**Hand-over note: visit to a builder of workshop machinery**

The customer sells through dealers to small makers of steel furniture, racking and fencing. These firms saw and drill tube by hand. They want one operator to crane in a bundle and get cut parts out. The product is a laser tube cutting machine with a bundle loader, about 100 a year.

**Work**
- Standard 6 m mill lengths, from 20 mm round to 120 x 120 mm square. One tube weighs up to 80 kg, a bundle up to 1,500 kg.
- Steel walls up to 5 mm.
- Holes and ends within 0.2 mm of the drawing.
- No more than 150 mm of each tube left as scrap. Buyers asked about this first.
- Rapid feed of at least 100 m/min, and tube rotation of at least 150 rev/min.
- Cut parts and slag collected in something that can be wheeled away.

**Site**
- Dry, dusty halls. Floor space 13 x 5 m, with 2.8 m clear height in use.
- Plain concrete slab without a foundation, so no more than 4.5 t in all.
- 380 V three-phase, 14 kW at most. Compressed air at 6 bar, cutting gas, chilled water and fume extraction are on site.

**Safety**
- Electrical equipment to IEC 60204-1.
- Emergency stops to ISO 13850 wherever people load, unload or clear up.

**Money**
- Works cost around 35,000 dollars. Dealers lose the sale to a saw and a drill press much above that.

**Their works**
- A normal machine builder's: machining, grinding, plate and sheet work, welding, painting, electrical and final assembly. Foundries, forges, moulders, extruders, gear cutters, heat treaters and platers are within a day's drive, and the usual catalogue suppliers deliver.

# The design

**What the tube asks for**

A 120 mm square turns in a circle of 170 mm, so everything round the tube must pass that. The heaviest tube, 80 kg, sizes the supports and the feed. The 150 mm scrap limit decides the layout.

**Two driven chucks, one of which gets out of the way**

A rear chuck pushes the tube, and a front one steadies it beside the beam. Could the tube drag the front chuck round? A 20 x 1.5 mm tube 6 m long twists 0.10 rad for every 10 N m (10,000 x 6,000 / (80,000 x 7,510)). That is 1 mm at its surface, so both chucks get a servo.

With a fixed front chuck, the rear chuck's 190 mm nose stops at the front chuck's hub, whose bore is also 190 mm, and about 230 mm of tube is lost. I put the front chuck on a 500 mm slide that passes under the raised head. Rear jaws that grip inside the tube then come within 15 mm of the beam, and the tail is 108 mm.

**Feed over 6.7 m**

A 40 mm ball screw of this length whirls at about 170 rev/min. With a 40 mm lead it would need 2,500. I use rack and pinion: module 2, 32 teeth, a 5:1 reducer and a 2.9 kW servo. Force is 18.6 x 5 / 0.032 = 2,900 N. Carriage and tube, about 280 kg by estimate, need 2,800 N at 10 m/s². The 6,500 N peak loads the reducer with 208 of its 230 N m.

**Turning and gripping**

Hollow torque motors would remove the gears but don't suit the cost target. Each chuck has a catalogue servo, a 5:1 reducer and a 32:128 gear pair. The rear gives 4.8 x 20 = 96 N m, the front 128 N m. Gear backlash is 0.08 mm at the rear pitch circle and 0.12 mm at the front, or 0.05 mm at the corner of a 120 mm square in both.

Shop air does the clamping. In the rear chuck two pistons of 9,400 N rock two pairs of hardened 42CrMo4 lever jaws, which hold small tube outside and large tube inside. Levers of 28 to 38 mm against 95 mm give about 6.6 kN over four jaws. At a friction of 0.2 that holds 1.3 kN along the tube, against 800 N needed.

The front jaws carry idle rollers, so the tube slides through. A rack-and-pinion pair keeps opposite jaws centred. Half a tube weighs 392 N, and each pair's cylinder closes with about 630 N.

**A head that also moves sideways**

If only the tube turned, a hole 50 mm off the middle of a 120 mm face would be cut at 40 degrees. The head therefore crosses 240 mm and lifts 280 mm on bought ball screw modules. The vertical servo has a brake. A 3 kW laser would draw about 10 of the 14 kW, so the source is 1.5 kW.

**From bundle to single tube**

A flat magazine would leave the operator lifting tubes out of the bundle by hand. Four straps, 1,700 mm apart, take the bundle as the crane lowers it. One shaft winds them up until they slope 31 degrees toward two chains, and the tubes roll or slide off.

Strap tension peaks at W / (2 sin 31°), or 3.6 kN each for 1,500 kg shared equally. On full drums that is 14.2 kN x 0.067 m = 950 N m, against the gearmotor's 1,300. The outer posts, 80 x 80 x 3 mm, see about 120 MPa above their braces (3.05 kN x 0.91 m / 22,900 mm³).

A gate holds back upper layers, and two slides carry one tube over the bed. Before they move, a pusher clears its end from the rear jaws. Two swinging supports then lift it to the chuck axis and move it toward the cabin. The more heavily loaded support takes 79 % of the tube: 63 kg x 9.81 x 0.354 m = 220 N m, plus its own arm. Its cylinder gives about 410 N m there.

**A bed that is light and still straight**

Cast walls of 15 mm on the same outline would add about 1.1 t and bring the machine to 4.9 t. I weld the bed from sawn S235 hollow section, with 200 x 100 x 6 mm beams. Welding leaves it too crooked for rails, so the rail and rack seats carry 5 mm of stock. They are milled after stress relief. The chuck plates' bearing and reducer seats are also machined after welding.

**Making a hundred a year**

That number doesn't repay casting patterns or press tools for these parts. Brackets and plates are laser cut, covers folded, and spindles and hubs turned. Long folds have a relief at mid-length, because the brake takes about 2 m at once. The rear chuck's barrel and the front chuck's face plate are aluminium to keep rotating mass down. Support rollers are acetal, which is kind to the tube. Rails, feed racks, bearings, cylinders, servos, head and laser are bought.

**Lines that move**

The carriage's energy chain is fixed at mid-travel, so its free span is 6,700 / 2 + 50 = 3,400 mm. It is ordered as self-supporting over 4 m. The head's lines run over an arch above the roof. It carries the beam fibre, cooling water, cutting gas and signal cable.

**Building and servicing it**

Bed and gantry are welded, relieved, milled and levelled. Rails, supports and carriage follow, then the front chuck and head. The cabin is lowered over them and the cabinet joined behind. Loader and table stand on their own feet. The rear spindle's bearings and housing form a cartridge that is assembled on the bench. The hood unscrews, and the slag drawer rolls out at the front.

**Check against the brief**

- **Tube range:** met at the chucks. The front rollers open from 6 to 176 mm, and the rear jaws close on a 10 mm bar. Their full 6.6 kN can dent thin walls, so the clamping air needs its own regulator. Support height is set in steps of up to 15 mm, so a round tube can lie up to about 7 mm off the axis before it is gripped. Whether the loader parts 20 mm tubes one by one is to be tested.
- **6 m lengths:** met, with about 60 mm to spare before the cabin.
- **80 kg tube:** partly missed. Lifting and feeding are met by the sums above. But a first part longer than about 2.1 m overhangs so far that the front rollers carry more than their 630 N. The table needs a lifting roller for these. Full chuck torque could slip a heavy round tube, so acceleration must be limited.
- **1,500 kg bundle:** met with equal sharing. If two frames carried it all, their posts would reach yield and their bases pass it, so the straps must be set evenly. Straps stretch unevenly, so posts and bases must also be made strong enough for two frames to carry the whole bundle.
- **Scrap:** met, 108 mm for tube gripped inside. Jaws that grip small tube outside must stop a little earlier to clear the head, which leaves about 120 mm.
- **Speeds:** geared for 120 m/min and 200 rev/min. At 100 m/min the feed motor runs above its rated 1,490 rev/min, so its torque curve must be confirmed. The chuck motors reach the 150 rev/min asked for at their rated 3,000.
- **0.2 mm accuracy and 5 mm walls:** to be tested. Reducer backlash adds to the gears' 0.05 mm round the tube and to 0.08 mm along it at the feed rack, so its limit must be worked out before the reducers are ordered.
- **Collecting parts:** partly missed. Bin and drawer both roll, but the beam is 445 mm short of the bin. Parts under about 0.5 m fall in with the slag, longer ones can catch on the bin's end, and parts over about 2.1 m are too long for the bin. A sloping grid over the drawer must pass slag and lead parts to the bin. How long are the buyer's longest parts? Bin and table must be lengthened to suit, and the hall leaves 1.3 m for that.
- **Space:** met, 11.7 x 4.3 m of the 13 x 5 m, and about 2.5 m high of 2.8 m with the head raised.
- **Dust:** not shown. Rail carriages have wipers, but the feed rails and racks lie open, so they need covers or a wear test in a dusty hall.
- **Mass:** met by estimate, 3.8 t against 4.5 t, before the changes asked for here.
- **14 kW:** to be tested. Ratings add up to about 16 kW, but the drives don't all work at full load together.
- **IEC 60204-1 and ISO 13850:** partly missed, the rest to be tested. Five stops cover cabin, loader, bed end and table. Drives brake first and lose torque after 0.3 s. The air valves stay live, so the safety relay must also stop the slides, pusher, gate, supports, unloading flap and door, but keep the tube clamped. From the middle of the bin's front, the cabin's stop is 2.1 m away. The table needs a sixth stop beside the bin.
- **Cost:** not costed. Quotes and working hours must be added up against the 35,000 dollars before release.

Other trade-offs remain. The cabin is open below for tube and parts, so stray laser light must be measured. It can blind, so steel baffles must screen these openings and the one in the roof, and still let tube, carriage, head and parts through, and a switch must stop the laser when the drawer is out. The fibre bends to about 150 mm in the arch, which its supplier must confirm. The feed's rubber buffers can't absorb a full-speed run of about 560 J (280 kg at 2 m/s), so its end stops rely on the drive. Shock absorbers must replace them, sized for this energy plus the motor's spin and push, and the stops strengthened to take their force. The model below has none of the changes asked for above yet, and must not be released without them.

design.py (build123d, millimetres) builds the pieces and their assembly, and ends with product, the parts list, where each made piece names the folder of its shop programs. Part 1 of 6:

FILE: design.py
"""Two-chuck fibre laser tube cutter with a strap bundle loader. x runs along the tube, y = 0 is the tube's axis, the loader lies toward -y."""
import functools
import itertools
import math
from contextlib import contextmanager

from build123d import *


# Work
AXIS_Z = 1165
TUBE_D, TUBE_WALL, TUBE_L = 170, 3, 6500
STOCK_D, STOCK_WALL, STOCK_L, STOCK_X = 100, 2, 6000, -580

# Bed
BED_X, BED_L = -1500, 7680
BED_TUBE, BED_WALL, LIGHT_WALL, BEAM_H = 100, 6, 4, 200
SILL_Z, BEAM_Z = 120, 615
SILL_TOP, BEAM_TOP = SILL_Z + BED_TUBE, BEAM_Z + BEAM_H
RAIL_Y = 280
BED_IN, BED_OUT = RAIL_Y - BED_TUBE / 2, RAIL_Y + BED_TUBE / 2
STATION_PITCH = 1245
STATIONS = [BED_X + BED_TUBE / 2 + k * STATION_PITCH for k in range(7)]
BED_FEET_X = [5210 - 1320 * k for k in range(6)]
PAD_T = 20
SEAT_W, SEAT_T, SEAT_L = 60, 20, BED_L / 4  # four lengths a side, milled in line after welding
FEED_SEAT_T, SEAT_STOCK = 21, 5  # the stock is milled off every seat after stress relief
SEAT_Z = BEAM_TOP + FEED_SEAT_T
SKIRT_T, SKIRT_Z, SKIRT_OFF, SKIRT_L = 1.5, (125, 690), 30, 2 * STATION_PITCH
SKIRT_SCREW_X, SKIRT_SCREW_Z = 15, (260, 575)
TRAY_X, TRAY_L, TRAY_W, TRAY_H, TRAY_Z = -2130, 2000, 160, 110, 700
FEED_TRAVEL = 6700
BUFFER_Y, BUFFER_Z, BUFFER_L, STOP_T = -150, 835, 30, 20

# Profile rails (ISO 12090): width, height, waist, screw, counterbore's depth; block's height, width, length, steel length, hole pitch, thread depth
RAIL = {25: (23, 22, 16.6, 6, 9), 15: (15, 15, 11, 4, 5.3)}
BLOCK = {25: (40, 48, 84, 58, 35, 8), 15: (28, 34, 61.4, 39.4, 26, 5)}
RAIL_PITCH, SHORT_RAIL_L, JAW_RAIL_L = 60, 900, 330
BLOCK_H, JAW_BLOCK_H = BLOCK[25][0], BLOCK[15][0]

FEED_MODULE, FEED_TEETH, RACK_TEETH, RACK_SIDE, RACK_COUNT = 2, 32, 160, 24, 7
RACK_L = RACK_TEETH * math.pi * FEED_MODULE
RACK_LINE = BED_IN - RACK_SIDE + FEED_MODULE
RACK_HOLES = [((k + 0.5) * RACK_L / 8, 12) for k in range(8)]
FEED_PINION = (-790, RACK_LINE - FEED_MODULE * FEED_TEETH / 2)
RACK_X = FEED_PINION[0] - 24 * math.pi * FEED_MODULE

# Servo flanges (IEC 60072): pilot, bolt circle, screw, flange's thickness, shaft, shaft's length
SERVO = {180: (114.3, 200, 12, 18, 35, 50), 130: (110, 145, 8, 12, 22, 50), 80: (70, 90, 6, 8, 19, 35), 60: (50, 70, 5, 8, 14, 30)}
# Planetary reducer of frame 120
REDUCER_RATIO, REDUCER_L, REDUCER_PILOT, REDUCER_PCD = 5, 130, 80, 100
REDUCER_SHAFT, REDUCER_SHOULDER, REDUCER_END, KEY_W, KEY_TOP = 25, 5, 55, 8, 28.3 - 12.5  # DIN 6885 key 8 x 7
PINION_TEETH, WHEEL_TEETH, PINION_HUB, END_WASHER_T = 32, 128, 45, 4

# Carriage and hood
PLATE_T = 20
LAND, LAND_DEEP, LAND_R = (76, 66), 1, 8  # milled under the deck, one for each block
DECK_Z = SEAT_Z + BLOCK_H - LAND_DEEP
DECK_X, DECK_HALF = (-1185, -537), 343
DECK_BLOCKS = [(x, y) for x in (-1080, -600) for y in (-RAIL_Y, RAIL_Y)]
LUG_X = -920
SHEET_T = 2
HOOD_X, HOOD_SCREW_X = -1200, (-1030, -850, -670)
HOOD = [(-344, 876), (-344, 1180), (-290, 1250), (-135, 1250), (-75, 1305), (230, 1305), (344, 1210), (344, 876)]
HOOD_PORT, HOOD_PORT_AT = (114, 166), (-1128, 988)
HOOD_TAB_T, HOOD_TAB_DROP = 6, 22
HOOD_TABS = [(y, roof - SHEET_T / 2 - HOOD_TAB_DROP) for y, (_, roof) in ((-200, HOOD[2]), (200, HOOD[4]))]
COLLAR_D, COLLAR_L = 219, 25
OIL_PUMP_AT, CHAIN_ARM_X = (-1090, -190), -1160
TRACK_W, TRACK_H, TRACK_WAY, TRACK_R, TRACK_PITCH, TRACK_LINKS = 134, 84, (100, 56), 200, 91, 38  # the carriage's energy chain, and its links that lie in the tray
TRACK_X, TRACK_Y, TRACK_Z, TRACK_END, TRACK_PAD_T = -1530, 415, TRAY_Z + SHEET_T + TRACK_H / 2, 90, 6
TRACK_ANCHOR, TRACK_HOLES = TRACK_LINKS * TRACK_PITCH + TRACK_END / 2, [(0, -40), (0, 40)]
TOW_AT, TOW_HOLES, TOW_T = (TRACK_X, TRACK_Z + 2 * TRACK_R), [(15, 0), (75, 0)], 10

# Rear chuck, along the axis from the back of the upright
REAR_X = -650
REAR_MODULE = 2
REAR_CENTRES = REAR_MODULE * (PINION_TEETH + WHEEL_TEETH) / 2
JOURNAL, RACE_D, RACE_W, RACE_GAP = 80, 125, 22, 106  # bearings 7016
RECESS, HOUSING_D, HOUSING_FLANGE, HOUSING_PCD, HOUSING_LIP = 4, 150, 196, 174, 112
RACE_BACK = RECESS - 2 * RACE_W - RACE_GAP
RACE_NIP = 0.02  # both spacers are ground together to suit the measured bearings and housing, so the upright nips the outer rings
RACE_SHOULDER = RACE_BACK + RACE_NIP
SPINDLE_TAIL, SPINDLE_BORE, GEAR_SEAT, REAR_GEAR = -190, 45, 95, (32, 54)
BARREL_D, BARREL_BORE, BARREL_PCD, BARREL = 190, 150, 170, (70, 425)
NOSE_END, NOSE_BORE, NOSE_SLOT, NOSE_SCREW_ANGLE = 497, 78, 50, 68
PIVOT_R, PIVOT_W, PIVOT_D, FINGER_T = 64, 485, 10, 12
FINGER_EDGE, FINGER_BEVEL = ((88, -20.4), (110, -15.5)), 1.5  # the inner gripping face, bevelled so that all four jaws close on a bar of 10
TAIL_R, TAIL_OFFSET, TAIL_D, FINGER_SWING = 34, 24, 14, 24
DRAW = (-1, 14)  # the pistons' stroke: from past the largest bore to a bar of 10
SPOOL_D, SPOOL_ROOT, SPOOL_HALF, GROOVE_HALF, GROOVE_R = 76, 36, 15, 7.1, 1.5
OUTER_DRAW, INNER_DRAW = (38, 3.5, -215), (30, 3, -265)  # diameter, wall, tail
DRAW_THREAD, PIVOT_HOLE, JAW_SLOT = 28, PIVOT_D + 0.1, FINGER_T + 0.4
BARREL_GROOVE = (186, 318, 322)  # root diameter and both flanks
STAY_W, STAY_R = -340, 117

# Gantry
COLUMN, COLUMN_WALL, COLUMN_X, COLUMN_Y, COLUMN_TOP = 150, 5, (6255, 7230), 507, 1900
WALL_X, WALL_Z, WALL_T = (6200, 7320), (820, 1380), 12
WALL_Y = COLUMN_Y - COLUMN / 2 - WALL_T
SHIFT_RAIL_X, SHIFT_RAIL_Z, SHIFT_TRAVEL = 6260, (880, 1330), 500
SHIFT_SCREW_Z, SHIFT_SCREW_H, SHIFT_LEAD, SHIFT_MOTOR_X, SHIFT_SCREW_L, SHIFT_NUT_X = 1030, 30, 10, 7370, 1040, 6465
SHIFT_BLOCKS = [(x, z) for x in (6315, 6485) for z in SHIFT_RAIL_Z]
SLIDE_X, SLIDE_Y = (6270, 6530), WALL_Y - SEAT_T - BLOCK_H
SHIFT_BUFFER = (SLIDE_Y - PLATE_T / 2, 1105)
DUCT_D, DUCT_X, DUCT_Y, DUCT_Z = 150, 6760, 670, 1190
CAP_T, CAP_HOLES = 10, [(-40, 0), (40, 0)]
TIE_Z, GANTRY_FOOT_Z, GANTRY_BEAM_Y = COLUMN_TOP + BED_TUBE / 2, SILL_Z + BED_TUBE / 2, -230

# Front chuck, along the axis from the back of its plate
FRONT_X = 6375
FRONT_MODULE = 3
FRONT_CENTRES = FRONT_MODULE * (PINION_TEETH + WHEEL_TEETH) / 2
RING_BORE, RING_D, RING_W, RING_SPLIT, RING_PCD, RING_SEAT = 210, 380, 40, 292, (240, 350), 17  # crossed roller bearing RU297
RING_RECESS, HUB_T, POST_L, FACE_D = RING_D + 0.2, 6, 60, 490
GEAR_W = RING_SEAT + RING_W + HUB_T
FACE_W = GEAR_W + PLATE_T + POST_L
GUARD_R, GUARD_LOBE, GUARD_L = 258, 72, 140
AIR_RING_PCD, RING_WAY, LIFTING_HOLES = 318, 300, [(280, -200), (280, 90)]
NEEDLE_D, NEEDLE_L = 18, 12  # needle bearing HK1212
FOOT_SCREWS = [(x, z) for x in (6298, 6345) for z in (945, 1265)]
CHUCK_POSTS = [(u, v) for u in (-65, 65) for v in (-152, 152)]
JAW_RAIL_V, JAW_BLOCK_U, JAW_T, JAW_END = 130, 15, 12, 149
JAW_STAGGER, JAW_RAIL_SHIFT = 40, 30  # one block of a jaw runs ahead of the other, so that the pair takes the cylinder's moment as side forces
JAW_BLOCKS = [(JAW_BLOCK_U - side * JAW_STAGGER, side * JAW_RAIL_V) for side in (-1, 1)]
JAW_RAILS = [(-JAW_RAIL_L / 2 - side * JAW_RAIL_SHIFT, side * JAW_RAIL_V) for side in (-1, 1)]
JAW_STROKE, JAW_TRAVEL = 85, 82  # the rollers open to 176 and close to 6
ROLLER_D, ROLLER_L, ROLLER_H, ROLLER_AXLE = 30, 133, 6, 12
ROLLER_U = (TUBE_D + ROLLER_D) / 2
JAW_LUG_V, JAW_LUG_U, LUG_BORE = 73, (-4, 9), ROLLER_AXLE + 0.1
SYNC_MODULE, SYNC_TEETH, SYNC_V, SYNC_RACK, SYNC_SHIM = 1.5, 20, 180, 15, 2
SYNC_R = SYNC_MODULE * SYNC_TEETH / 2
SYNC_HOLES = [(2, -7.5), (24, -7.5)]
JAW_CYLINDER, HOSE_WAYS, HOSE_HOLES = (25, -177), (8, 9, 11, 12), [(-46, -222), (0, -222)]  # four of the inner ring's sixteen holes carry hoses

# Head axes
BEAM_X, MODULE_Z = 6660, 1680
MODULE_H, MODULE_AXIS, SLIDER_L, BELL_L = 70, 42, 110, 60
X_TRAVEL, X_LEAD, Z_TRAVEL, Z_LEAD, Z_DRAWN = 240, 20, 280, 10, -60
HEAD_UP = Z_TRAVEL / 2 - Z_DRAWN
MODULE_PAD_T, SADDLE_T, HEAD_PLATE_T = 15, 15, 12
X_MODULE_X = COLUMN_X[0] + COLUMN / 2 + MODULE_PAD_T
SADDLE_X = X_MODULE_X + MODULE_H
Z_SLIDE_X = SADDLE_X + SADDLE_T + MODULE_H
NOZZLE_Z = AXIS_Z + TUBE_D / 2 + 1
HEAD_OFFSET, FOCUS_TRAVEL = 75.5, 12
HEAD_HOLES = [(x, z) for x in (-50, 50) for z in (111, 189)]
SLIDER_HOLES = [(x, y) for x in (-40, 40) for y in (-25, 25)]
X_MODULE_HOLES = [(x, y) for x in (-150, 0, 150) for y in (-58, 58)]
Z_MODULE_HOLES = [(x, y) for x in (-70, 0, 70) for y in (-58, 58)]
ARCH_R, ARCH_T, ARCH_W, ARCH_Z = 126, 50, 100, 2190
ARCH_END_W, ARCH_END_Z, ARCH_END_HOLES = 40, (-100, -65), [(x, -82) for x in (-10, 10)]  # the bracket of the chain's moving end
FIBRE_R = 200

# Air cylinders (ISO 15552): side, length without stroke, rod, rod's stand-out, collar, screw pitch
CYLINDER = {63: (75, 121, 20, 37, 45, 56.5), 40: (54, 105, 16, 30, 35, 38)}
SUPPORT_STROKE, FLAP_STROKE, LONG_STROKE, GATE_STROKE, PUSHER_STROKE = 320, 125, 520, 125, 750
CLEVIS_BACK, CLEVIS_FRONT, CLEVIS_PIN, EYE_T = 32, 64, 16, 15
EYE_D = CLEVIS_PIN + 0.1
PIN_TO_PIN = CLEVIS_BACK + CYLINDER[63][1] + CYLINDER[63][3] + CLEVIS_FRONT  # without the stroke
PORT_IN, FITTING_L = 16, 14
COMPACT_SIDE, COMPACT_L, COMPACT_OUT = 54, 45, 10

# Shafts in bearing units UCFL206 and UCP210
SHAFT_D, CROSS_PIN, LINE_SHAFT_D, DRUM_PIN = 30, 8, 50, 12
FLANGE_HOLES, PILLOW_HOLES, PILLOW_H = [(-58.5, 0), (58.5, 0)], [(-79.5, 0), (79.5, 0)], 57.2
FLANGE_T, PILLOW_T = 14, 21

# Supports
SUPPORT_X = (755, 3755)
SUPPORT_Z, SUPPORT_OFFSET = 690, 180  # each shaft lies on the cabin's side of its roller, so a rising tube is carried away from the rear chuck
WHEEL_D, WHEEL_L, WHEEL_OFFSET, WHEEL_ROOT, WHEEL_GROOVE = 220, 200, 38, 71, 92  # an eccentric groove that fits the lathe's swing
SUPPORT_ARM = AXIS_Z - TUBE_D / 2 - (WHEEL_ROOT - WHEEL_OFFSET) - SUPPORT_Z
AXLE_D, INDEX_D, INDEX_R, CHEEK_T, HANGER_T = 20, 8, 60, 10, 25
CRANK_R, SUPPORT_OUT = 225, SUPPORT_STROKE - 0.5  # the cylinder's two ends are the stops
CRANK_REACH = CRANK_R * math.sqrt(0.5)
ANCHOR_X, ANCHOR_DROP = SUPPORT_OFFSET - CRANK_REACH + PIN_TO_PIN + SUPPORT_STROKE + SUPPORT_OUT, BEAM_Z - SUPPORT_Z + CRANK_REACH

# Cabin, console and cabinet
CABIN_X, CABIN_Y, CABIN_Z, CABIN_CORNER = (6025, 7335), (-460, 760), (75, 2135), 30
RECESS_X, RECESS_Z, RECESS_DEEP, PILLAR_X = (6305, 7095), (1095, 1900), 50, 6390
DOOR_X, DOOR_Z, DOOR_T = (6285.5, 7114.5), (1115, 1930), 3
DOOR_Y, DOOR_GUIDE, DOOR_GUIDE_L = CABIN_Y[0] + RECESS_DEEP + 4, (12, 22, 4), 1000
WINDOW_AT, WINDOW = (6690, 1435), (400, 160)
WINDOW_SCREWS = [(x, z) for x in (-215, 0, 215) for z in (-95, 95)]
DOOR_HANDLE_AT, DOOR_HANDLE_L = (6680, 1150), 520
DOOR_CYLINDER, DOOR_SWITCH, DOOR_LUG_T, DOOR_LUG_X = (6235, -400, 1130), (-18, 47), 10, (90, 130)
BUTTON_X, STOP_Z, BUTTON_Z, BUTTON_HOLE = 6165, 1630, (1565, 1505, 1445, 1385), 22.3  # IEC 60947-5-1 panel hole
STOP_STROKE, STOP_COLLAR = 4, 18
LATCH_AT, SERVICE_AT, SERVICE_DOOR = (6335, 605), (6210, 650), (330, 780)
SERVICE_SCREWS = [(x, z) for x in (-155, 155) for z in (-375, 375)]
EXIT_Y, EXIT_TOP, CURTAIN_END, CURTAIN_T = (-140, 450), 1290, 372, 3
CURTAIN_SCREWS = [(y, EXIT_TOP + 20) for y in range(-120, 400, 160)]
ROOF_HOLE = (6277, 6725, -185, 450)
CABLE_PORT = (6420, 7000, 1500, 1620)
CONSOLE_X, CONSOLE_Y, CONSOLE_TUBE, CONSOLE_Z = 6110, (-305, -740), 60, (1050, 2225)
MONITOR, MONITOR_Z, KEYBOARD_Z = (480, 340), 1150, 815
CABINET_DEEP, CABINET_Z, PANEL_OFF, PANEL_T = 365, (SILL_Z, 2128), 20, 5
FLOOR_PORT, ENTRY_RIM, ENTRY_T = (6325, 6625, 880, 1000), 20, 11
COOLER, COOLER_AT = (265, 440, 170), (970, 1283)
COOLER_HOLES = [(y, z) for y in (-100, 100) for z in (-190, 190)]
CABINET_BOLTS = [(x, z) for x in (6075, 7285) for z in (180, 2070)]
COVER_EDGE, COVER_SCREW_Z, PANEL_CLEAR = 20, (200, 820, 1440, 2060), 5.5  # oversize holes for M4 screws that lie far apart
# Switchgear on the mounting panel: width, height, depth, places
DEVICES = {
    "Servo drive": (80, 190, 180, [(6440 + 100 * k, 1820) for k in range(6)]),
    "Inverter": (90, 170, 150, [(6190, 1280), (6300, 1280)]),
    "Motion controller": (180, 130, 60, [(7140, 1820)]),
    "Power supply": (65, 125, 115, [(6900, 1280)]),
    "Safety relay": (45, 100, 115, [(6760, 1280)]),
    "Safety terminals": (45, 70, 55, [(6820, 1280)]),
    "Contactor": (55, 90, 95, [(6620, 1280)]),
    "Main breaker": (75, 130, 80, [(6480, 1280)]),
    "Branch breakers": (270, 85, 70, [(6680, 1060)]),
    "Earth bar": (160, 16, 20, [(6230, 420)]),
    "Input block": (120, 50, 60, [(7120, 1280)]),
    "Valve terminal": (260, 100, 70, [(6280, 850)]),
    "Laser source": (482, 560, 133, [(6900, 620)]),
}
SWITCH_KNOB = 60
BOARD, BOARD_AT, STANDOFF_L = (120, 70, 1.6), (7120, 1080), 10
BOARD_INLET = (-51, 0)
BOARD_PLUGS = dict(zip(("CNC", "SAFETY", "VALVES", "HEAD", "CONSOLE", "SENSORS", "PUMP", "BRAKES"), [(x, y) for y in (26, -26) for x in range(-33, 34, 22)]))
BOARD_HOLES = [(x, y) for x in (-54, 54) for y in (-29, 29)] + [(0, 0)]

# Loader; its y is measured from the outer feet
LOADER_Y, FRAME_PITCH = -2860, 1700
FRAMES = [k * FRAME_PITCH for k in range(4)]
ARMS = FRAMES[1:3]
BOX, BOX_WALL = 80, 3
BASE_Z, BASE_END, LOADER_FEET = 215, 1335, (0, 585, 1280)
BASE_TOP, LONG_RAIL_Y, RAIL_FOOT_X = BASE_Z + BOX, BASE_END - BOX / 2, 1850
DISC_D, STUD_D, STUD_PITCH = 280, 36, 4
OUTER_LEAN, OUTER_REACH, INNER_LEAN, INNER_REACH, INNER_Y = 7, 1420, -18, 715, 812
BRACE_LEAN, BRACE_Y, BRACE_W, BRACE_DEEP = 28, 243, 68, 62
PULLEY_D, PULLEY_GAP, PULLEY_CHEEK_T = 80, 46, 6
STRAP_W, STRAP_T, ANCHOR_T, STRAP_ANCHOR, STRAP_SCREWS = 64, 3, 30, (1130, 1290), (1210, 1260)
BUNDLE_CENTRE, BUNDLE_R, BUNDLE_STEP, BUNDLE_MID = (545, 1250), 532, 10.8, -2
LINE_SHAFT, LINE_SHAFT_X = (1170, 520), (-130, 5190)
DRUM_D, DRUM_FLANGE, DRUM_SIDE, DRUM_HUB, DRUM_PIN_X, PILLOW_X = 100, 150, 34, 80, 58, -85
WINDER_RANGE = (-630, 720)  # with four turns on each drum as drawn: from taut straps to two dead turns
WINDER_X, WINDER_RISE, SHELF_T = 2720, 255, 15
WINDER_HOLES = [(y, x) for y in (-103, 103) for x in (-55, 55)]
ARM_Y, ARM_TOP, ARM_LEG_Y, ARM_PLATE_T = (1200, 2300), 865, 2120, 12
ARM_BOLTS, GUIDE_POSTS, GUIDE_T, RAMP_X = [(-55, 0), (55, 0)], [(1500, 815), (2050, 815)], 12, -156
TUBE_SENSOR_Y, TUBE_SENSOR_Z = (1330, 2325), 889  # at the chains' entry and exit
CHAIN_PITCH, SPROCKET_TEETH, CHAIN_SPAN, CHAIN_X, CHAIN_Z, IDLER_Y = 25.4, 22, 45, -175, 835, 1230  # ISO 606 16B-1
SPROCKET_R = CHAIN_PITCH / 2 / math.sin(math.pi / SPROCKET_TEETH)
SPROCKET_Y, SPROCKET_PIN_X = IDLER_Y + CHAIN_SPAN * CHAIN_PITCH, -28
WORM_X, WORM_PIN_X, TORQUE_ARM, CHAIN_SHAFT_X = -300, -75, 150, (FRAMES[1] - 230, FRAMES[2] - 30)
TRANSFER_X, TRANSFER_Y, TRANSFER_T, TRANSFER_RAIL_Y, TRANSFER_BLOCKS = (-145, 36), (1160, 2444), 4, 1400, (1450, 1730)
TRANSFER_DOG_Y, TRANSFER_DOG_H, TRANSFER_LIP = 1700, 22, 36
TRANSFER_SET = STOCK_D / 2 - LOADER_Y - TRANSFER_Y[1]  # the stop rod is set to bring this stock under the chucks' axis
STRIKER, STRIKER_T, STOP_ROD_L = (-64, 1260, 888), 15, 250
PUSHER_AT, BRACKET_T = (2400, 965), 8
TRANSFER_CYLINDER = (-106, 1955, 874)
STAND_X, STAND_Y, STAND_TOP, STAND_RAIL_Z = (-865, 5615), (1100, 2250), 985, 505
TOP_BEAM, TOP_BEAM_Y, TOP_BEAM_Z, TIE, TIE_L = (60, 120), 1340, 1315, 50, 680
GATE_X, GATE_Z, GATE_BAR, GATE_ENDS = (-290, 5040), 1205, 40, (-350, 5210)
GATE_FINGER_HOLES, GATE_FINGER_SLOT = [(-20, 0), (20, 0)], 75
GATE_Y = TOP_BEAM_Y - TOP_BEAM[0] / 2 - CAP_T - COMPACT_SIDE / 2

# Unloading
TABLE_X, TABLE_LIP, TABLE_BACK, TABLE_SLOPE, TABLE_END_T, OUTRIGGER_Y = (7110, 9085), (-440, 725), 215, 24, 12, 850
FLAP_X, FLAP_W, FLAP_T, FLAP_START, FLAP_PIVOT, FLAP_DROP = (7200, 9020), 400, 3, 275, 615, 55
FLAP_ARMS = (7360, 8110, 8860)
FLAP_SCREWS = [(x, y) for x in (-16, 16) for y in (-270, -240, -15, 15)]
FLAP_EYE, FLAP_LIFT = (-309, -25), 1.5  # the cylinder's full stroke lays the flap level
BIN_X, BIN_Y, BIN_TOP, BIN_END_T = (7105, 9250), (-1075, -490), 695, 5
DRAWER_X, DRAWER_Y, DRAWER_TOP = (6540, 7090), (-600, 300), 550
CASTOR_H, CASTOR_D, CASTOR_PAD_T, CASTOR_IN = 100, 75, 15, 50
CART_Z = CASTOR_H + CASTOR_PAD_T
BIN_HANDLE, BIN_HANDLE_TUBE, BIN_HANDLE_R = [(0, -230, 0), (110, -230, 0), (270, -230, 70), (270, 230, 70), (110, 230, 0), (0, 230, 0)], (25, 2.5), 60
HANDLE_TAP = (8, 20)
HANDLE_D, HANDLE_R, HANDLE_OUT, DRAWER_HANDLE_L, HANDLE_Z = 16, 24, 62, 330, 470

# Emergency stop stations on the loader's outer posts, the bed's rear end and the table's back
STOP_BOX, STOP_BOX_HOLES, STOP_BOX_SEAT, STOP_PLUG_L, STOP_PAD_T = (40, 84, 26), [(0, -33), (0, 33)], 20, 14, 6
STOP_FRAMES, POST_STOP_AT, BED_STOP_Z, TABLE_STOP_AT = FRAMES[::2], (14, 1200), 770, (8950, 920)

# Screws: ISO metric pitch, clearance hole, socket head and its key, button head
PITCH = {3: 0.5, 4: 0.7, 5: 0.8, 6: 1, 8: 1.25, 10: 1.5, 12: 1.75, 16: 2, 18: 1, 24: 3, 30: 1.5, 36: 4, 38: 1.5, 80: 2}
CLEAR = {3: 3.4, 4: 4.5, 5: 5.5, 6: 6.6, 8: 9, 10: 11, 12: 13.5}
CAP_HEAD = {3: (5.5, 2.5), 4: (7, 3), 5: (8.5, 4), 6: (10, 5), 8: (13, 6), 10: (16, 8), 12: (18, 10), 16: (24, 14)}
BUTTON_HEAD = {3: (5.7, 1.65), 4: (7.6, 2.2), 5: (9.5, 2.75), 6: (10.5, 3.3), 8: (14, 4.4), 10: (17.5, 5.5)}
SUNK = {d: head + 1 for d, (head, _) in CAP_HEAD.items()}
WASHER = {8: (16, 8.4, 1.6), 10: (20, 10.5, 2), 12: (24, 13, 2.5), 16: (30, 17, 3)}  # ISO 7089
FLUSH_HEAD = 8.96  # ISO 10642 M4
SENSOR_D, SENSOR_TIP, SENSOR_PLUG, SENSOR_OUT = 18, 40, 34, 25
CLINCH_HOLE, EARTH_TAB_T, LUG_L = 5.4, 8, 24
PRESS, PIN_PRESS, MITRE = 0.02, 0.04, 45

STEEL, SHEET, C45, ALLOY, ALU = "mild steel S235", "steel DC01", "steel C45", "alloy steel 42CrMo4", "aluminium 6061-T6"
BLACK, WHITE, YELLOW, BLUE = "#303032 paint", "#ececec paint", "#e2da1e paint", "#1d4f91 paint"
BRIGHT, BLUED, ZINC, ANODISED = "bright steel", "blackened steel", "zinc steel", "anodised aluminium"
X, Y, Z = Vector(1, 0, 0), Vector(0, 1, 0), Vector(0, 0, 1)
CENTRE = [(0, 0)]
CUT = Mode.SUBTRACT


# ---------------------------------------------------------------- Patterns and features

def turned(point, angle):
    c, s = math.cos(math.radians(angle)), math.sin(math.radians(angle))
    return point[0] * c - point[1] * s, point[0] * s + point[1] * c


def circle(pcd, count, start=0):
    return [turned((pcd / 2, 0), start + 360 * k / count) for k in range(count)]


def square(pitch):
    return [(x * pitch / 2, y * pitch / 2) for x in (-1, 1) for y in (-1, 1)]


def around(centres, pattern):
    return [(x + u, y + v) for x, y in centres for u, v in pattern]


def swapped(points):
    return [(y, x) for x, y in points]


def tan(angle):
    return math.tan(math.radians(angle))


def span(ends):
    return ends[1] - ends[0]


def middle(ends):
    return (ends[0] + ends[1]) / 2


def home(x, y):
    """For a plate that is dimensioned from the machine's zero, and has its own origin at (x, y)."""
    return Plane((-x, -y, 0))


def rail_holes(length):
    count = math.ceil(length / RAIL_PITCH)
    return [(length / 2 + RAIL_PITCH * (k - (count - 1) / 2), 0) for k in range(count)]


def outline(points, plane=Plane.XY):
    """A sketch through corners (x, y) or (x, y, radius)."""
    corners = []
    for before, point, after in zip(points[-1:] + points[:-1], points, points[1:] + points[:1]):
        p = Vector(*point[:2])
        if len(point) > 2 and point[2]:
            a, b = (Vector(*before[:2]) - p).normalized(), (Vector(*after[:2]) - p).normalized()
            half = math.acos(a.dot(b)) / 2
            leg = point[2] / math.tan(half)
            corners.append([p + a * leg, p + (a + b).normalized() * point[2] * (1 / math.sin(half) - 1), p + b * leg])
        else:
            corners.append([p])
    edges = []
    for corner, following in zip(corners, corners[1:] + corners[:1]):
        if len(corner) == 3:
            edges.append(Edge.make_three_point_arc(*corner))
        if (following[0] - corner[-1]).length > 1e-6:
            edges.append(Edge.make_line(corner[-1], following[0]))
    return plane * Face(Wire(edges))


def prism(points, z0, z1, plane=Plane.XY, mode=Mode.ADD):
    extrude(outline(points, plane.offset(z0)), z1 - z0, dir=plane.z_dir, mode=mode)


def block(x0, x1, y0, y1, z0, z1, r=0, plane=Plane.XY, mode=Mode.ADD):
    prism([(x0, y0, r), (x1, y0, r), (x1, y1, r), (x0, y1, r)], z0, z1, plane, mode)


def octagon(side, corner):
    h = side / 2
    return [turned(p, 90 * k) for k in range(4) for p in ((h, h - corner), (h - corner, h))]


def boss(d, z0, z1, at=CENTRE, plane=Plane.XY, mode=Mode.ADD):
    with BuildSketch(plane.offset(z0), mode=Mode.PRIVATE) as discs:
        with Locations(*at):
            Circle(d / 2)
    extrude(discs.sketch, z1 - z0, dir=plane.z_dir, mode=mode)


def drill(d, z0, z1, at=CENTRE, plane=Plane.XY):
    boss(d, z0, z1, at, plane, CUT)


def counterbore(screw, z0, z1, depth, at, plane=Plane.XY):
    drill(CLEAR[screw], z0, z1, at, plane)
    drill(SUNK[screw], z1 - depth, z1, at, plane)


def hexagon(flats, z0, z1, mode=Mode.ADD):
    prism(circle(flats / math.cos(math.pi / 6), 6), z0, z1, mode=mode)


def spin(profile, at=(0, 0), mode=Mode.ADD):
    """Revolves corners (radius, z) about an axis along z."""
    revolve(Pos(*at) * outline(profile, Plane.XZ), Axis((*at, 0), Z), mode=mode)


def sleeve(d, bore, z0, z1, edge=0.5):
    """A turned ring or bar with broken edges."""
    r, b = d / 2, bore / 2
    inside = [(b + edge, z1), (b, z1 - edge), (b, z0 + edge), (b + edge, z0)] if bore else [(0, z1), (0, z0)]
    spin([(r - edge, z0), (r, z0 + edge), (r, z1 - edge), (r - edge, z1), *inside])


def hub_seat(d, z0, z1, lead_in=0.5):
    """A seat through a hub, with a lead-in at each end."""
    r = d / 2
    spin([(0, z0), (r + lead_in, z0), (r, z0 + lead_in), (r, z1 - lead_in), (r + lead_in, z1), (0, z1)], mode=CUT)


def beside(line, offset, t):
    """The face of a folded sheet that lies offset to the left of its middle line; a corner's third number is its inside radius."""
    ways = [(Vector(*b[:2]) - Vector(*a[:2])).normalized() for a, b in zip(line, line[1:])]
    face = []
    for point, a, b in zip(line, ways[:1] + ways, ways + ways[-1:]):
        p = Vector(*point[:2]) + Z.cross(a + b) * (offset / (1 + a.dot(b)))
        turn = a.cross(b).Z
        face.append((p.X, p.Y, (point[2] if len(point) > 2 else t) + t / 2 - math.copysign(1, turn) * offset if abs(turn) > 1e-6 else 0))
    return face


def fold(line, t, z0, z1, plane=Plane.XY):
    prism(beside(line, t / 2, t) + beside(line, -t / 2, t)[::-1], z0, z1, plane)


def long_fold(line, t, z0, z1, plane=Plane.XY):
    """A narrow relief halves each bend, since the brake takes about 2 m in one length"""
    fold(line, t, z0, z1, plane)
    for (x, y), a, b in zip(line[1:], line, line[2:]):
        corner = Vector(x, y)
        u, v = ((Vector(*p) - corner).normalized() * t for p in (a, b))
        notch = [u * 5 + u.cross(Z) * 2, u * 5 - u.cross(Z) * 2, (u + v).normalized() * (-4 * t), v * 5 + v.cross(Z) * 2, v * 5 - v.cross(Z) * 2]
        if u.cross(v).Z > 0:
            notch = [notch[1], notch[0], notch[2], notch[4], notch[3]]
        prism([tuple(corner + p)[:2] for p in notch], (z0 + z1) / 2 - t, (z0 + z1) / 2 + t, plane, CUT)


def slant(length, start, end, reach):
    """Saws the ends of a bar along z at an angle: each cut rises with y."""
    prism([(-reach, -reach * tan(start)), (reach, reach * tan(start)), (reach, length + reach * tan(end)), (-reach, length - reach * tan(end))], -reach, reach, Plane.YZ, Mode.INTERSECT)


def box_tube(w, h, wall, length, start=0, end=0):
    """Hollow section to EN 10219, along z."""
    over = h * bool(start or end)
    block(-w / 2, w / 2, -h / 2, h / 2, -over, length + over, 2 * wall)
    block(wall - w / 2, w / 2 - wall, wall - h / 2, h / 2 - wall, -over, length + over, wall, mode=CUT)
    if over:
        slant(length, start, end, max(w, h))


def round_tube(d, wall, length, end=0):
    boss(d, 0, length + d * bool(end))
    drill(d - 2 * wall, 0, length + d * bool(end))
    if end:
        slant(length, 0, end, d)


def lobe(r0, r1, reach, z0, z1, mode=Mode.ADD):
    """Two circles, the second one reach along x, and the tangents between them."""
    angle = math.degrees(math.acos((r0 - r1) / reach))
    (ax, ay), (bx, by), way = turned((r0, 0), angle), turned((r1, 0), angle), math.copysign(1, reach)
    with BuildSketch(Plane.XY.offset(z0), mode=Mode.PRIVATE) as shape:
        with BuildLine():
            ThreePointArc((ax, ay), (-way * r0, 0), (ax, -ay))
            Line((ax, -ay), (reach + bx, -by))
            ThreePointArc((reach + bx, -by), (reach + way * r1, 0), (reach + bx, by))
            Line((reach + bx, by), (ax, ay))
        make_face()
    extrude(shape.sketch, z1 - z0, dir=Z, mode=mode)


def backlash(module):
    """What each gear's teeth are thinned by: the servo axes, which reverse in the cut, have the least."""
    return (0.05 if module == SYNC_MODULE else 0.02) * module


def spur(module, teeth, z0, z1):
    """Involute teeth of 20 degrees, one of them on +x."""
    pitch = module * teeth / 2
    base, root, tip = pitch * math.cos(math.radians(20)), pitch - 1.25 * module, pitch + module
    involute = lambda r: math.sqrt(max(r / base, 1) ** 2 - 1) - math.acos(min(base / r, 1))
    half = lambda r: math.degrees((math.pi * module / 2 - backlash(module)) / (2 * pitch) + involute(pitch) - involute(r))
    spot = lambda r, k, side: turned((r, 0), 360 * k / teeth + side * half(r))
    low, edges = max(base, root), []
    for k in range(teeth):
        for side in (-1, 1):
            edges.append(Edge.make_three_point_arc(*(spot(r, k, side) for r in (low, (low + tip) / 2, tip))))
            if low > root:
                edges.append(Edge.make_line(spot(root, k, side), spot(low, k, side)))
        edges += [Edge.make_line(spot(tip, k, -1), spot(tip, k, 1)), Edge.make_line(spot(root, k, 1), spot(root, k + 1, -1))]
    extrude(Pos(0, 0, z0) * Face(Wire.combine(edges)[0]), z1 - z0, dir=Z)


def rack(module, x0, x1, gap_x, back, z0, z1):
    """A rack along x with its pitch line on y = 0, its teeth away from its back, and a gap at gap_x."""
    step, way = math.pi * module, -math.copysign(1, back)
    wide, narrow = (step / 4 + backlash(module) / 2 + h * module * tan(20) for h in (1, -1.25))
    gaps = [gap_x + k * step for k in range(math.floor((x0 - gap_x) / step), math.ceil((x1 - gap_x) / step) + 1)]
    teeth = [(g + u, way * h * module) for g in gaps for u, h in ((-wide, 1), (-narrow, -1.25), (narrow, -1.25), (wide, 1))]
    prism([(teeth[0][0], back), *teeth, (teeth[-1][0], back)], z0, z1)
    block(x0, x1, -abs(back), abs(back), z0, z1, mode=Mode.INTERSECT)


def thread(d, z0, z1, at=CENTRE, plane=Plane.XY, male=False):
    spot = lambda x, y, z: [round(v, 3) for v in plane.from_local_coords((x, y, z))]
    return [{"male": male, "d": d, "pitch": PITCH[d], "from": spot(x, y, z0), "to": spot(x, y, z1)} for x, y in at]


# ---------------------------------------------------------------- The list of pieces

PIECES, MAKERS = {}, {}


def listed(entry):
    def note(maker):
        folder = maker.__name__.removeprefix("make_")
        name = folder.replace("_", " ").capitalize()
        PIECES[name], MAKERS[name] = entry if "bought" in entry else {"folder": folder, **entry}, functools.cache(maker)
        return MAKERS[name]
    return note


def made(material=STEEL, finish=BLACK, **more):
    return listed({"material": material, "finish": finish, **more})


def bought(unit, material, finish, grams, **more):
    return listed({"bought": unit, "material": material, "finish": finish, "grams": grams, **more})


# ---------------------------------------------------------------- Standard parts

def shank(d, length):
    return [(0, -length), (d / 2 - 0.5, -length), (d / 2, 0.5 - length)]


def make_cap_screw(d, length):
    head, key = CAP_HEAD[d]
    with BuildPart() as screw:
        spin([*shank(d, length), (d / 2, 0), (head / 2, 0), (head / 2, 0.9 * d), (0.45 * head, d), (0, d)])
        hexagon(key, 0.45 * d, d, CUT)
    return screw.part


def make_button_screw(d, length):
    head, high = BUTTON_HEAD[d]
    with BuildPart() as screw:
        spin([*shank(d, length), (d / 2, 0), (head / 2, 0), (head / 2, 0.2 * high), (0.4 * head, 0.6 * high), (0.22 * head, high), (0, high)])
        hexagon(0.6 * d, 0.4 * high, high, CUT)
    return screw.part


def make_flush_screw(d, length):
    with BuildPart() as screw:
        spin([*shank(d, length), (d / 2, -0.62 * d), (1.12 * d, 0), (0, 0)])
        hexagon(0.6 * d, -0.4 * d, 0, CUT)
    return screw.part


SCREWS = {"Cap": ("ISO4762", make_cap_screw), "Button": ("ISO7380", make_button_screw), "Flush": ("ISO10642", make_flush_screw)}


@bought("hardened shaft end washer 35 x 10.5 x 4", "steel", BLUED, 27)
def make_end_washer():
    with BuildPart() as washer:
        round_tube(35, 12.25, END_WASHER_T)
    return washer.part


def grub_screw(d):
    spin([(0, -d), (d / 3, -d), (d / 2, d / 6 - d), (d / 2, 0), (0, 0)])
    hexagon(d / 2, -d / 2, 0, CUT)


@listed({"bought": "ISO4026 M6x6"})
def make_set_screw():
    with BuildPart() as screw:
        grub_screw(6)
    return screw.part


@listed({"bought": "ISO4026 M10x10"})
def make_large_set_screw():
    with BuildPart() as screw:
        grub_screw(10)
    return screw.part


def make_washer(d):
    outside, bore, t = WASHER[d]
    with BuildPart() as washer:
        round_tube(outside, (outside - bore) / 2, t)
    return washer.part


@listed({"bought": "CLINCH M4"})
def make_clinch_nut():
    with BuildPart() as nut:
        spin([(2, -0.9), (CLINCH_HOLE / 2, -0.9), (CLINCH_HOLE / 2, 0), (3.95, 0), (3.95, 2), (2, 2)])
    return nut.part


@listed({"bought": f"ROD M10x{STOP_ROD_L}"})
def make_stop_rod():
    with BuildPart() as rod:
        sleeve(10, 0, -STOP_ROD_L, 0, 1)
    return rod.part


@bought("polyurethane buffer 25 x 30, 80 Shore A, on a steel base with female thread M10", "TPU", "black rubber", 50, threads=thread(10, -10, 0))
def make_transfer_buffer():
    with BuildPart() as buffer:
        spin([(0, 0), (5, 0), (5, -10), (12.5, -10), (12.5, BUFFER_L, 3), (0, BUFFER_L)])
    return buffer.part


@listed({"bought": "ISO4032 M10"})
def make_stop_lock_nut():
    with BuildPart() as nut:
        hexagon(16, 0, 8.4)
        drill(10, 0, 8.4)
    return nut.part


@bought("crimp ring terminal M6, 10 mm2", "copper", "nickel", 4)
def make_earth_lug():
    with BuildPart() as lug:
        block(-6, 6, -12, 6, 0, 1, 5)
        block(-3.5, 3.5, -LUG_L, -10, 0, 7)
        drill(CLEAR[6], 0, 1)
    return lug.part


@listed({"bought": "ISO2338 10x60"})
def make_pivot_pin():
    with BuildPart() as pin:
        sleeve(PIVOT_D, 0, 0, 60, 1)
    return pin.part


@bought("headed clevis pin 16 x 37 with circlip groove", "steel", ZINC, 70)
def make_clevis_pin():
    r = CLEVIS_PIN / 2 - 0.02
    with BuildPart() as pin:
        spin([(0, -20), (11, -20), (11, -16), (r, -16), (r, 16.3), (7.6, 16.3), (7.6, 17.4), (r, 17.4), (r, 20), (r - 1, 21), (0, 21)])
    return pin.part


@bought("two-turn spiral retaining ring for a DIN 471 groove, shaft 16", "spring steel", BLUED, 1)
def make_retaining_ring():
    with BuildPart() as ring:
        round_tube(19.6, 2.2, 1)
    return ring.part


@bought("spring pin ISO 8752 12 x 80", "spring steel", BLUED, 44)
def make_drum_pin():
    with BuildPart() as pin:
        sleeve(DRUM_PIN, 7.5, -DRUM_HUB / 2, DRUM_HUB / 2)
    return pin.part


@bought("spring pin ISO 8752 8 x 50", "spring steel", BLUED, 12)
def make_spring_pin():
    with BuildPart() as pin:
        sleeve(CROSS_PIN, 5, -25, 25)
    return pin.part


@bought("levelling foot M24 x 85, disc 140", "steel", ZINC, 2300, threads=thread(24, 45, SILL_Z - 2, male=True))
def make_levelling_foot():
    with BuildPart() as foot:
        spin([(0, 0), (70, 0), (70, 14), (28, 26), (12, 26), (12, SILL_Z - 2), (0, SILL_Z - 2)])
        hexagon(30, 26, 45)
    return foot.part


@listed({"bought": "ISO4032 M24"})
def make_foot_lock_nut():
    with BuildPart() as nut:
        hexagon(36, 0, 21.5)
        drill(24, 0, 21.5)
    return nut.part


@bought("threaded rod DIN 976 M36 x 210", "steel", BLUED, 1400, threads=thread(STUD_D, 0, 210, male=True))
def make_foot_stud():
    with BuildPart() as stud:
        sleeve(STUD_D, 0, 0, 210, 2)
    return stud.part


@bought("hexagon nut M36", "steel", BLUED, 390, threads=thread(STUD_D, 0, 31))
def make_stud_nut():
    with BuildPart() as nut:
        hexagon(55, 0, 31)
        spin([(STUD_D / 2, 0), (27, 0), (33, 3.5), (33, 27.5), (27, 31), (STUD_D / 2, 31)], mode=Mode.INTERSECT)
    return nut.part


@bought("ribbed tube plug 80 x 80", "LDPE", "#303032 plastic", 35)
def make_tube_plug():
    inside = BOX / 2 - BOX_WALL
    with BuildPart() as plug:
        block(-BOX / 2, BOX / 2, -BOX / 2, BOX / 2, 0, 4, 2 * BOX_WALL)
        block(-inside, inside, -inside, inside, -18, 0, BOX_WALL)
        block(3 - inside, inside - 3, 3 - inside, inside - 3, -18, 0, 2, mode=CUT)
    return plug.part


@bought("rubber buffer 40 x 30 with stud M8", "rubber", "black rubber", 60, threads=thread(8, 0, -14, male=True))
def make_rubber_buffer():
    with BuildPart() as buffer:
        spin([(0, -14), (4, -14), (4, 0), (20, 0), (20, BUFFER_L, 4), (0, BUFFER_L)])
    return buffer.part


def hood_port(rim, z0, z1, plane=Plane.XY, mode=Mode.ADD):
    x, y = (side / 2 + rim for side in HOOD_PORT)
    block(-x, x, -y, y, z0, z1, 15 + rim, plane, mode)


@bought("rubber edge grommet for 2 mm sheet, cut to length", "rubber", "black rubber", 20)
def make_hood_grommet():
    with BuildPart() as grommet:
        hood_port(0, 0, SHEET_T)
        for z in (-1.5, SHEET_T):
            hood_port(3, z, z + 1.5)
        hood_port(-3, -1.5, SHEET_T + 1.5, mode=CUT)
    return grommet.part


def sensor(tip):
    boss(SENSOR_D, -tip, 22)
    hexagon(24, 0, 4)
    boss(12, 22, SENSOR_PLUG)


@bought("inductive proximity switch M18 x 1, 24 V PNP, range 8, with M12 plug", "brass", "chrome", 50, threads=thread(SENSOR_D, -SENSOR_TIP, 22, male=True))
def make_proximity_switch():
    with BuildPart() as switch:
        sensor(SENSOR_TIP)
    return switch.part


@bought("inductive safety switch M18 x 1, 24 V, two channels, range 5, with M12 plug", "brass", "chrome", 50, threads=thread(SENSOR_D, -27, 22, male=True))
def make_door_switch():
    with BuildPart() as switch:
        sensor(27)
    return switch.part


def rail_section(size, play=0):
    width, h, waist = RAIL[size][:3]
    w, n = width / 2 + play, waist / 2 + play
    half = [(w, 0), (w, 0.45 * h), (n, 0.58 * h), (n, 0.68 * h), (w, 0.8 * h), (w, h + play)]
    return half + [(-y, z) for y, z in half[::-1]]


def profile_rail(size, length):
    prism(rail_section(size), 0, length, Plane.YZ)
    counterbore(RAIL[size][3], 0, RAIL[size][1], RAIL[size][4], rail_holes(length))


def rail_block(size):
    high, wide, long, steel, pitch, deep = BLOCK[size]
    block(-steel / 2, steel / 2, -wide / 2, wide / 2, 5, high)
    block(-long / 2, long / 2, 0.5 - wide / 2, wide / 2 - 0.5, 5, high - 2)  # end caps with wipers
    prism(rail_section(size, 0.05), -long / 2, long / 2, Plane.YZ, CUT)
    drill(RAIL[size][3], high - deep, high, square(pitch))


def block_threads(size):
    return thread(RAIL[size][3], BLOCK[size][0], BLOCK[size][0] - BLOCK[size][5], square(BLOCK[size][4]))


FEED_GUIDE = "profile rail and carriage 25, standard, 7680 long in matched lengths, 26.5 kN"
SHORT_GUIDE = "profile rail and carriage 25, standard, 900 long, 26.5 kN"
JAW_GUIDE = "profile rail and carriage 15, standard, 330 long, 11.4 kN"
BLOCK_HOLES, JAW_BLOCK_HOLES = square(BLOCK[25][4]), around(JAW_BLOCKS, square(BLOCK[15][4]))


@bought(FEED_GUIDE, "bearing steel", "ground steel", 24650)
def make_feed_rail():
    with BuildPart() as rail:
        profile_rail(25, BED_L)
    return rail.part


@bought(FEED_GUIDE, "bearing steel", "ground steel", 510, threads=block_threads(25))
def make_feed_block():
    with BuildPart() as carriage:
        rail_block(25)
    return carriage.part

@bought(SHORT_GUIDE, "bearing steel", "ground steel", 2890)
def make_short_rail():
    with BuildPart() as rail:
        profile_rail(25, SHORT_RAIL_L)
    return rail.part


@bought(SHORT_GUIDE, "bearing steel", "ground steel", 510, threads=block_threads(25))
def make_short_rail_block():
    with BuildPart() as carriage:
        rail_block(25)
    return carriage.part


@bought(JAW_GUIDE, "bearing steel", "ground steel", 480)
def make_chuck_rail():
    with BuildPart() as rail:
        profile_rail(15, JAW_RAIL_L)
    return rail.part


@bought(JAW_GUIDE, "bearing steel", "ground steel", 180, threads=block_threads(15))
def make_chuck_rail_block():
    with BuildPart() as carriage:
        rail_block(15)
    return carriage.part


RACK_SET = "rack set module 2, hardened and ground: seven racks 24 x 24 x 1005 and a pinion of 32 teeth"
FEED_PINION_FACE, REAR_PINION_FACE, FRONT_PINION_FACE = (34, 58), (31, 58), (GEAR_W - 2, GEAR_W + PLATE_T)


def keyed_pinion(module, teeth, face):
    spur(module, teeth, *face)
    boss(PINION_HUB, REDUCER_SHOULDER, face[0])
    hub_seat(REDUCER_SHAFT, REDUCER_SHOULDER, face[1])
    block(0, KEY_TOP, -KEY_W / 2, KEY_W / 2, 0, face[1], mode=CUT)


@bought(RACK_SET, "steel C45", BRIGHT, 4100)
def make_feed_rack():
    with BuildPart() as bar:
        rack(FEED_MODULE, 0.1, RACK_L - 0.1, 0, RACK_SIDE - FEED_MODULE, 0, RACK_SIDE)
        counterbore(6, 0, RACK_SIDE, 9, RACK_HOLES)
    return bar.part


@bought(RACK_SET, "case-hardening steel 16MnCr5", BRIGHT, 680)
def make_feed_pinion():
    with BuildPart() as pinion:
        keyed_pinion(FEED_MODULE, FEED_TEETH, FEED_PINION_FACE)
    return pinion.part


# ---------------------------------------------------------------- Servos and reducers: the flange is on z = 0 and the shaft points to +z

def servo_holes(size):
    return circle(SERVO[size][1], 4, 45)


def servo_key(size, z0, z1, plane=Plane.XY, mode=Mode.ADD):
    """A parallel key to DIN 6885, or its keyway."""
    shaft = SERVO[size][4]
    wide, proud = {35: (10, 3), 22: (6, 2.5), 19: (6, 2.5), 14: (5, 2)}[shaft]
    block(0, shaft / 2 + proud + 0.3 * (mode == CUT), -wide / 2, wide / 2, z0, z1, plane=plane, mode=mode)


def servo_stator(size, length):
    pilot, _, screw, flange, shaft, _ = SERVO[size]
    block(-size / 2, size / 2, -size / 2, size / 2, -flange, 0, size / 16)
    boss(pilot - 0.04, 0, 3)
    prism(octagon(size, 0.33 * size), -length, -flange)
    boss(0.7 * size, -length - 25, -length)  # encoder cap
    boss(20, size / 2, size / 2 + 18, [(0, 20 - length), (0, 50 - length)], Plane.YZ)  # keyed sockets for encoder and power
    spin([(0, 3), (shaft / 2 + 0.05, 3), (shaft / 2 + 0.05, -20), (0.29 * size, -20), (0.29 * size, 20 - length), (shaft / 2 + 0.05, 20 - length),
          (shaft / 2 + 0.05, -length), (0.3 * size, -length), (0.3 * size, -length - 22), (0, -length - 22)], mode=CUT)
    drill(CLEAR[screw], -flange, 0, servo_holes(size))


def servo_rotor(size, length):
    shaft, reach = SERVO[size][4:]
    sleeve(shaft, 0, -length - 12, reach)
    servo_key(size, 10, reach - 3)
    boss(0.58 * size - 1, 20.2 - length, -20.2)  # magnets
    boss(0.5 * size, -length - 12, -length - 10)  # encoder disc


FEED_SERVO, FEED_SERVO_L = "AC servo motor 180 flange, 380 V 2.9 kW, 18.6 N m, with absolute encoder", 175
REAR_SERVO, REAR_SERVO_L = "AC servo motor 130 flange, 380 V 1.5 kW, 4.8 N m, with absolute encoder", 140
FRONT_SERVO, FRONT_SERVO_L = "AC servo motor 130 flange, 380 V 2 kW, 6.4 N m, with absolute encoder", 160
SLIDE_SERVO, SLIDE_SERVO_L = "AC servo motor 80 flange, 380 V 1 kW, 3.2 N m, with absolute encoder", 135
LIFT_SERVO, LIFT_SERVO_L = "AC servo motor 60 flange, 0.4 kW, 1.3 N m, with absolute encoder and spring brake 1.5 N m", 125


@bought(FEED_SERVO, "aluminium", "black paint", 9500)
def make_feed_servo_stator():
    with BuildPart() as stator:
        servo_stator(180, FEED_SERVO_L)
    return stator.part


@bought(FEED_SERVO, "steel", BRIGHT, 4000)
def make_feed_servo_rotor():
    with BuildPart() as rotor:
        servo_rotor(180, FEED_SERVO_L)
    return rotor.part


@bought(REAR_SERVO, "aluminium", "black paint", 4300)
def make_rear_servo_stator():
    with BuildPart() as stator:
        servo_stator(130, REAR_SERVO_L)
    return stator.part


@bought(REAR_SERVO, "steel", BRIGHT, 1700)
def make_rear_servo_rotor():
    with BuildPart() as rotor:
        servo_rotor(130, REAR_SERVO_L)
    return rotor.part


@bought(FRONT_SERVO, "aluminium", "black paint", 5200)
def make_front_servo_stator():
    with BuildPart() as stator:
        servo_stator(130, FRONT_SERVO_L)
    return stator.part


@bought(FRONT_SERVO, "steel", BRIGHT, 2100)
def make_front_servo_rotor():
    with BuildPart() as rotor:
        servo_rotor(130, FRONT_SERVO_L)
    return rotor.part


@bought(SLIDE_SERVO, "aluminium", "black paint", 2300)
def make_slide_servo_stator():
    with BuildPart() as stator:
        servo_stator(80, SLIDE_SERVO_L)
    return stator.part


@bought(SLIDE_SERVO, "steel", BRIGHT, 900)
def make_slide_servo_rotor():
    with BuildPart() as rotor:
        servo_rotor(80, SLIDE_SERVO_L)
    return rotor.part


@bought(LIFT_SERVO, "aluminium", "black paint", 1350)
def make_lift_servo_stator():
    with BuildPart() as stator:
        servo_stator(60, LIFT_SERVO_L)
    return stator.part


@bought(LIFT_SERVO, "steel", BRIGHT, 450)
def make_lift_servo_rotor():
    with BuildPart() as rotor:
        servo_rotor(60, LIFT_SERVO_L)
    return rotor.part


REDUCER_HOLES = circle(REDUCER_PCD, 4, 45)
FEED_REDUCER, CHUCK_REDUCER = (f"planetary reducer frame 120, 5:1, 230 N m, for a {size} flange" for size in (180, 130))


def reducer_case(size):
    boss(REDUCER_PILOT - 0.04, 0, 4)
    boss(115, -105, 0)
    block(-size / 2, size / 2, -size / 2, size / 2, -REDUCER_L, -105, size / 16)
    pilot = SERVO[size][0] / 2
    spin([(0, 4), (17.55, 4), (17.55, -30), (46, -30), (46, -66), (10.05, -66), (10.05, -72), (30, -72), (30, 5 - REDUCER_L), (pilot, 5 - REDUCER_L), (pilot, -REDUCER_L), (0, -REDUCER_L)], mode=CUT)
    drill(10, -18, 0, REDUCER_HOLES)
    drill(SERVO[size][2], -REDUCER_L, 20 - REDUCER_L, servo_holes(size))


def reducer_threads(size):
    return thread(10, 0, -18, REDUCER_HOLES) + thread(SERVO[size][2], -REDUCER_L, 20 - REDUCER_L, servo_holes(size))


def reducer_carrier():
    r = REDUCER_SHAFT / 2 - 0.01
    spin([(0, -42), (12.5, -42), (12.5, -65.8), (45, -65.8), (45, -30.2), (17.5, -30.2), (17.5, REDUCER_SHOULDER), (r, REDUCER_SHOULDER), (r, REDUCER_END - 1), (r - 1, REDUCER_END), (0, REDUCER_END)])
    block(0, KEY_TOP - 0.3, 0.01 - KEY_W / 2, KEY_W / 2 - 0.01, 10, 50)
    drill(10, REDUCER_END - 22, REDUCER_END)


def reducer_sun(size):
    boss(24, -65.8, -43)
    boss(20, -72.2, -65.8)
    boss(56, 6 - REDUCER_L, -72.2)  # input hub
    drill(SERVO[size][4], -REDUCER_L, SERVO[size][5] + 1 - REDUCER_L)
    servo_key(size, -REDUCER_L, SERVO[size][5] - REDUCER_L, mode=CUT)


@bought(FEED_REDUCER, "steel", ANODISED, 5600, threads=reducer_threads(180))
def make_feed_reducer_case():
    with BuildPart() as case:
        reducer_case(180)
    return case.part


@bought(FEED_REDUCER, "steel", BRIGHT, 1900, threads=thread(10, REDUCER_END, REDUCER_END - 22))
def make_feed_reducer_carrier():
    with BuildPart() as carrier:
        reducer_carrier()
    return carrier.part


@bought(FEED_REDUCER, "steel", BRIGHT, 600)
def make_feed_reducer_sun():
    with BuildPart() as sun:
        reducer_sun(180)
    return sun.part


@bought(CHUCK_REDUCER, "steel", ANODISED, 4200, threads=reducer_threads(130))
def make_chuck_reducer_case():
    with BuildPart() as case:
        reducer_case(130)
    return case.part


@bought(CHUCK_REDUCER, "steel", BRIGHT, 1900, threads=thread(10, REDUCER_END, REDUCER_END - 22))
def make_chuck_reducer_carrier():
    with BuildPart() as carrier:
        reducer_carrier()
    return carrier.part


@bought(CHUCK_REDUCER, "steel", BRIGHT, 600)
def make_chuck_reducer_sun():
    with BuildPart() as sun:
        reducer_sun(130)
    return sun.part


# ---------------------------------------------------------------- Ball screw modules: base on z = 0, travel along x, motor at +x

def module_end(travel):
    return (travel + SLIDER_L) / 2 + 30


def motor_bell(size, face, height):
    """The housing round a coupling, with a servo's flange at x = face."""
    axis = [(0, height)]
    block(face - BELL_L, face - 12, -28, 28, height - 28, height + 26)
    block(face - 12, face, -size / 2, size / 2, height - size / 2, height + size / 2)
    drill(42, face - BELL_L + 2, face, axis, Plane.YZ)
    drill(SERVO[size][0], face - 4, face, axis, Plane.YZ)
    drill(SERVO[size][2], face - 12, face, around(axis, servo_holes(size)), Plane.YZ)


def bell_threads(size, face, height):
    return thread(SERVO[size][2], face, face - 12, around([(0, height)], servo_holes(size)), Plane.YZ)


def ball_screw(size, x0, x1, face, height):
    """A 16 mm screw between shoulders at x0 and x1, with its journals and its keyed coupling."""
    axis = [(0, height)]
    boss(11.96, x0 - 18, face - BELL_L + 4, axis, Plane.YZ)
    boss(16, x0 + 0.05, x1 - 0.05, axis, Plane.YZ)
    boss(38, face - BELL_L + 4, face - 8, axis, Plane.YZ)
    drill(SERVO[size][4], face - SERVO[size][5] - 1, face, axis, Plane.YZ)
    servo_key(size, 0, SERVO[size][5], Plane((face, 0, height), Z, -X), CUT)


def module_body(travel, size, holes):
    end = module_end(travel)
    block(-end, end, -66, 66, 0, 8)
    block(-end, end, -50, 50, 8, 57)
    block(28 - end, end - 28, -42, 42, 8, 57, mode=CUT)
    prism([(y, z + 8) for y, z in rail_section(25)], 28 - end, end - 28, Plane.YZ)
    motor_bell(size, end + BELL_L, MODULE_AXIS)
    drill(12, 8 - end, end + 4, [(0, MODULE_AXIS)], Plane.YZ)
    drill(CLEAR[6], 0, 8, holes)


def module_slider():
    block(-SLIDER_L / 2, SLIDER_L / 2, -38, 38, 13, 58)
    block(-SLIDER_L / 2, SLIDER_L / 2, -50, 50, 58, MODULE_H)
    prism([(y, z + 8) for y, z in rail_section(25, 0.05)], -SLIDER_L, SLIDER_L, Plane.YZ, CUT)
    drill(16.1, -SLIDER_L, SLIDER_L, [(0, MODULE_AXIS)], Plane.YZ)
    drill(6, MODULE_H - 14, MODULE_H, SLIDER_HOLES)


X_MODULE, Z_MODULE = "linear module 100 wide with ball screw 16 x 20, stroke 240", "linear module 100 wide with ball screw 16 x 10, stroke 280"
X_END, Z_END = module_end(X_TRAVEL), module_end(Z_TRAVEL)


@bought(X_MODULE, "aluminium", ANODISED, 4400, threads=bell_threads(80, X_END + BELL_L, MODULE_AXIS))
def make_cross_module_body():
    with BuildPart() as body:
        module_body(X_TRAVEL, 80, X_MODULE_HOLES)
    return body.part


@bought(X_MODULE, "aluminium", ANODISED, 1600, threads=thread(6, MODULE_H, MODULE_H - 14, SLIDER_HOLES))
def make_cross_module_slider():
    with BuildPart() as slider:
        module_slider()
    return slider.part


@bought(X_MODULE, "bearing steel", BRIGHT, 800)
def make_cross_module_spindle():
    with BuildPart() as screw:
        ball_screw(80, 28 - X_END, X_END - 28, X_END + BELL_L, MODULE_AXIS)
    return screw.part


@bought(Z_MODULE, "aluminium", ANODISED, 4600, threads=bell_threads(60, Z_END + BELL_L, MODULE_AXIS))
def make_lift_module_body():
    with BuildPart() as body:
        module_body(Z_TRAVEL, 60, Z_MODULE_HOLES)
    return body.part


@bought(Z_MODULE, "aluminium", ANODISED, 1600, threads=thread(6, MODULE_H, MODULE_H - 14, SLIDER_HOLES))
def make_lift_module_slider():
    with BuildPart() as slider:
        module_slider()
    return slider.part


@bought(Z_MODULE, "bearing steel", BRIGHT, 850)
def make_lift_module_spindle():
    with BuildPart() as screw:
        ball_screw(60, 28 - Z_END, Z_END - 28, Z_END + BELL_L, MODULE_AXIS)
    return screw.part


SHIFT_SET = "ball screw set 16 x 10, thread 900 long, with nut housing, end bearings, motor bracket and coupling"
SHIFT_FIXED_HOLES, SHIFT_FLOAT_HOLES = [(x, y) for x in (-108, -72) for y in (-38, 38)], [(10 - SHIFT_SCREW_L, y) for y in (-38, 38)]
NUT_HOLES = square(36)
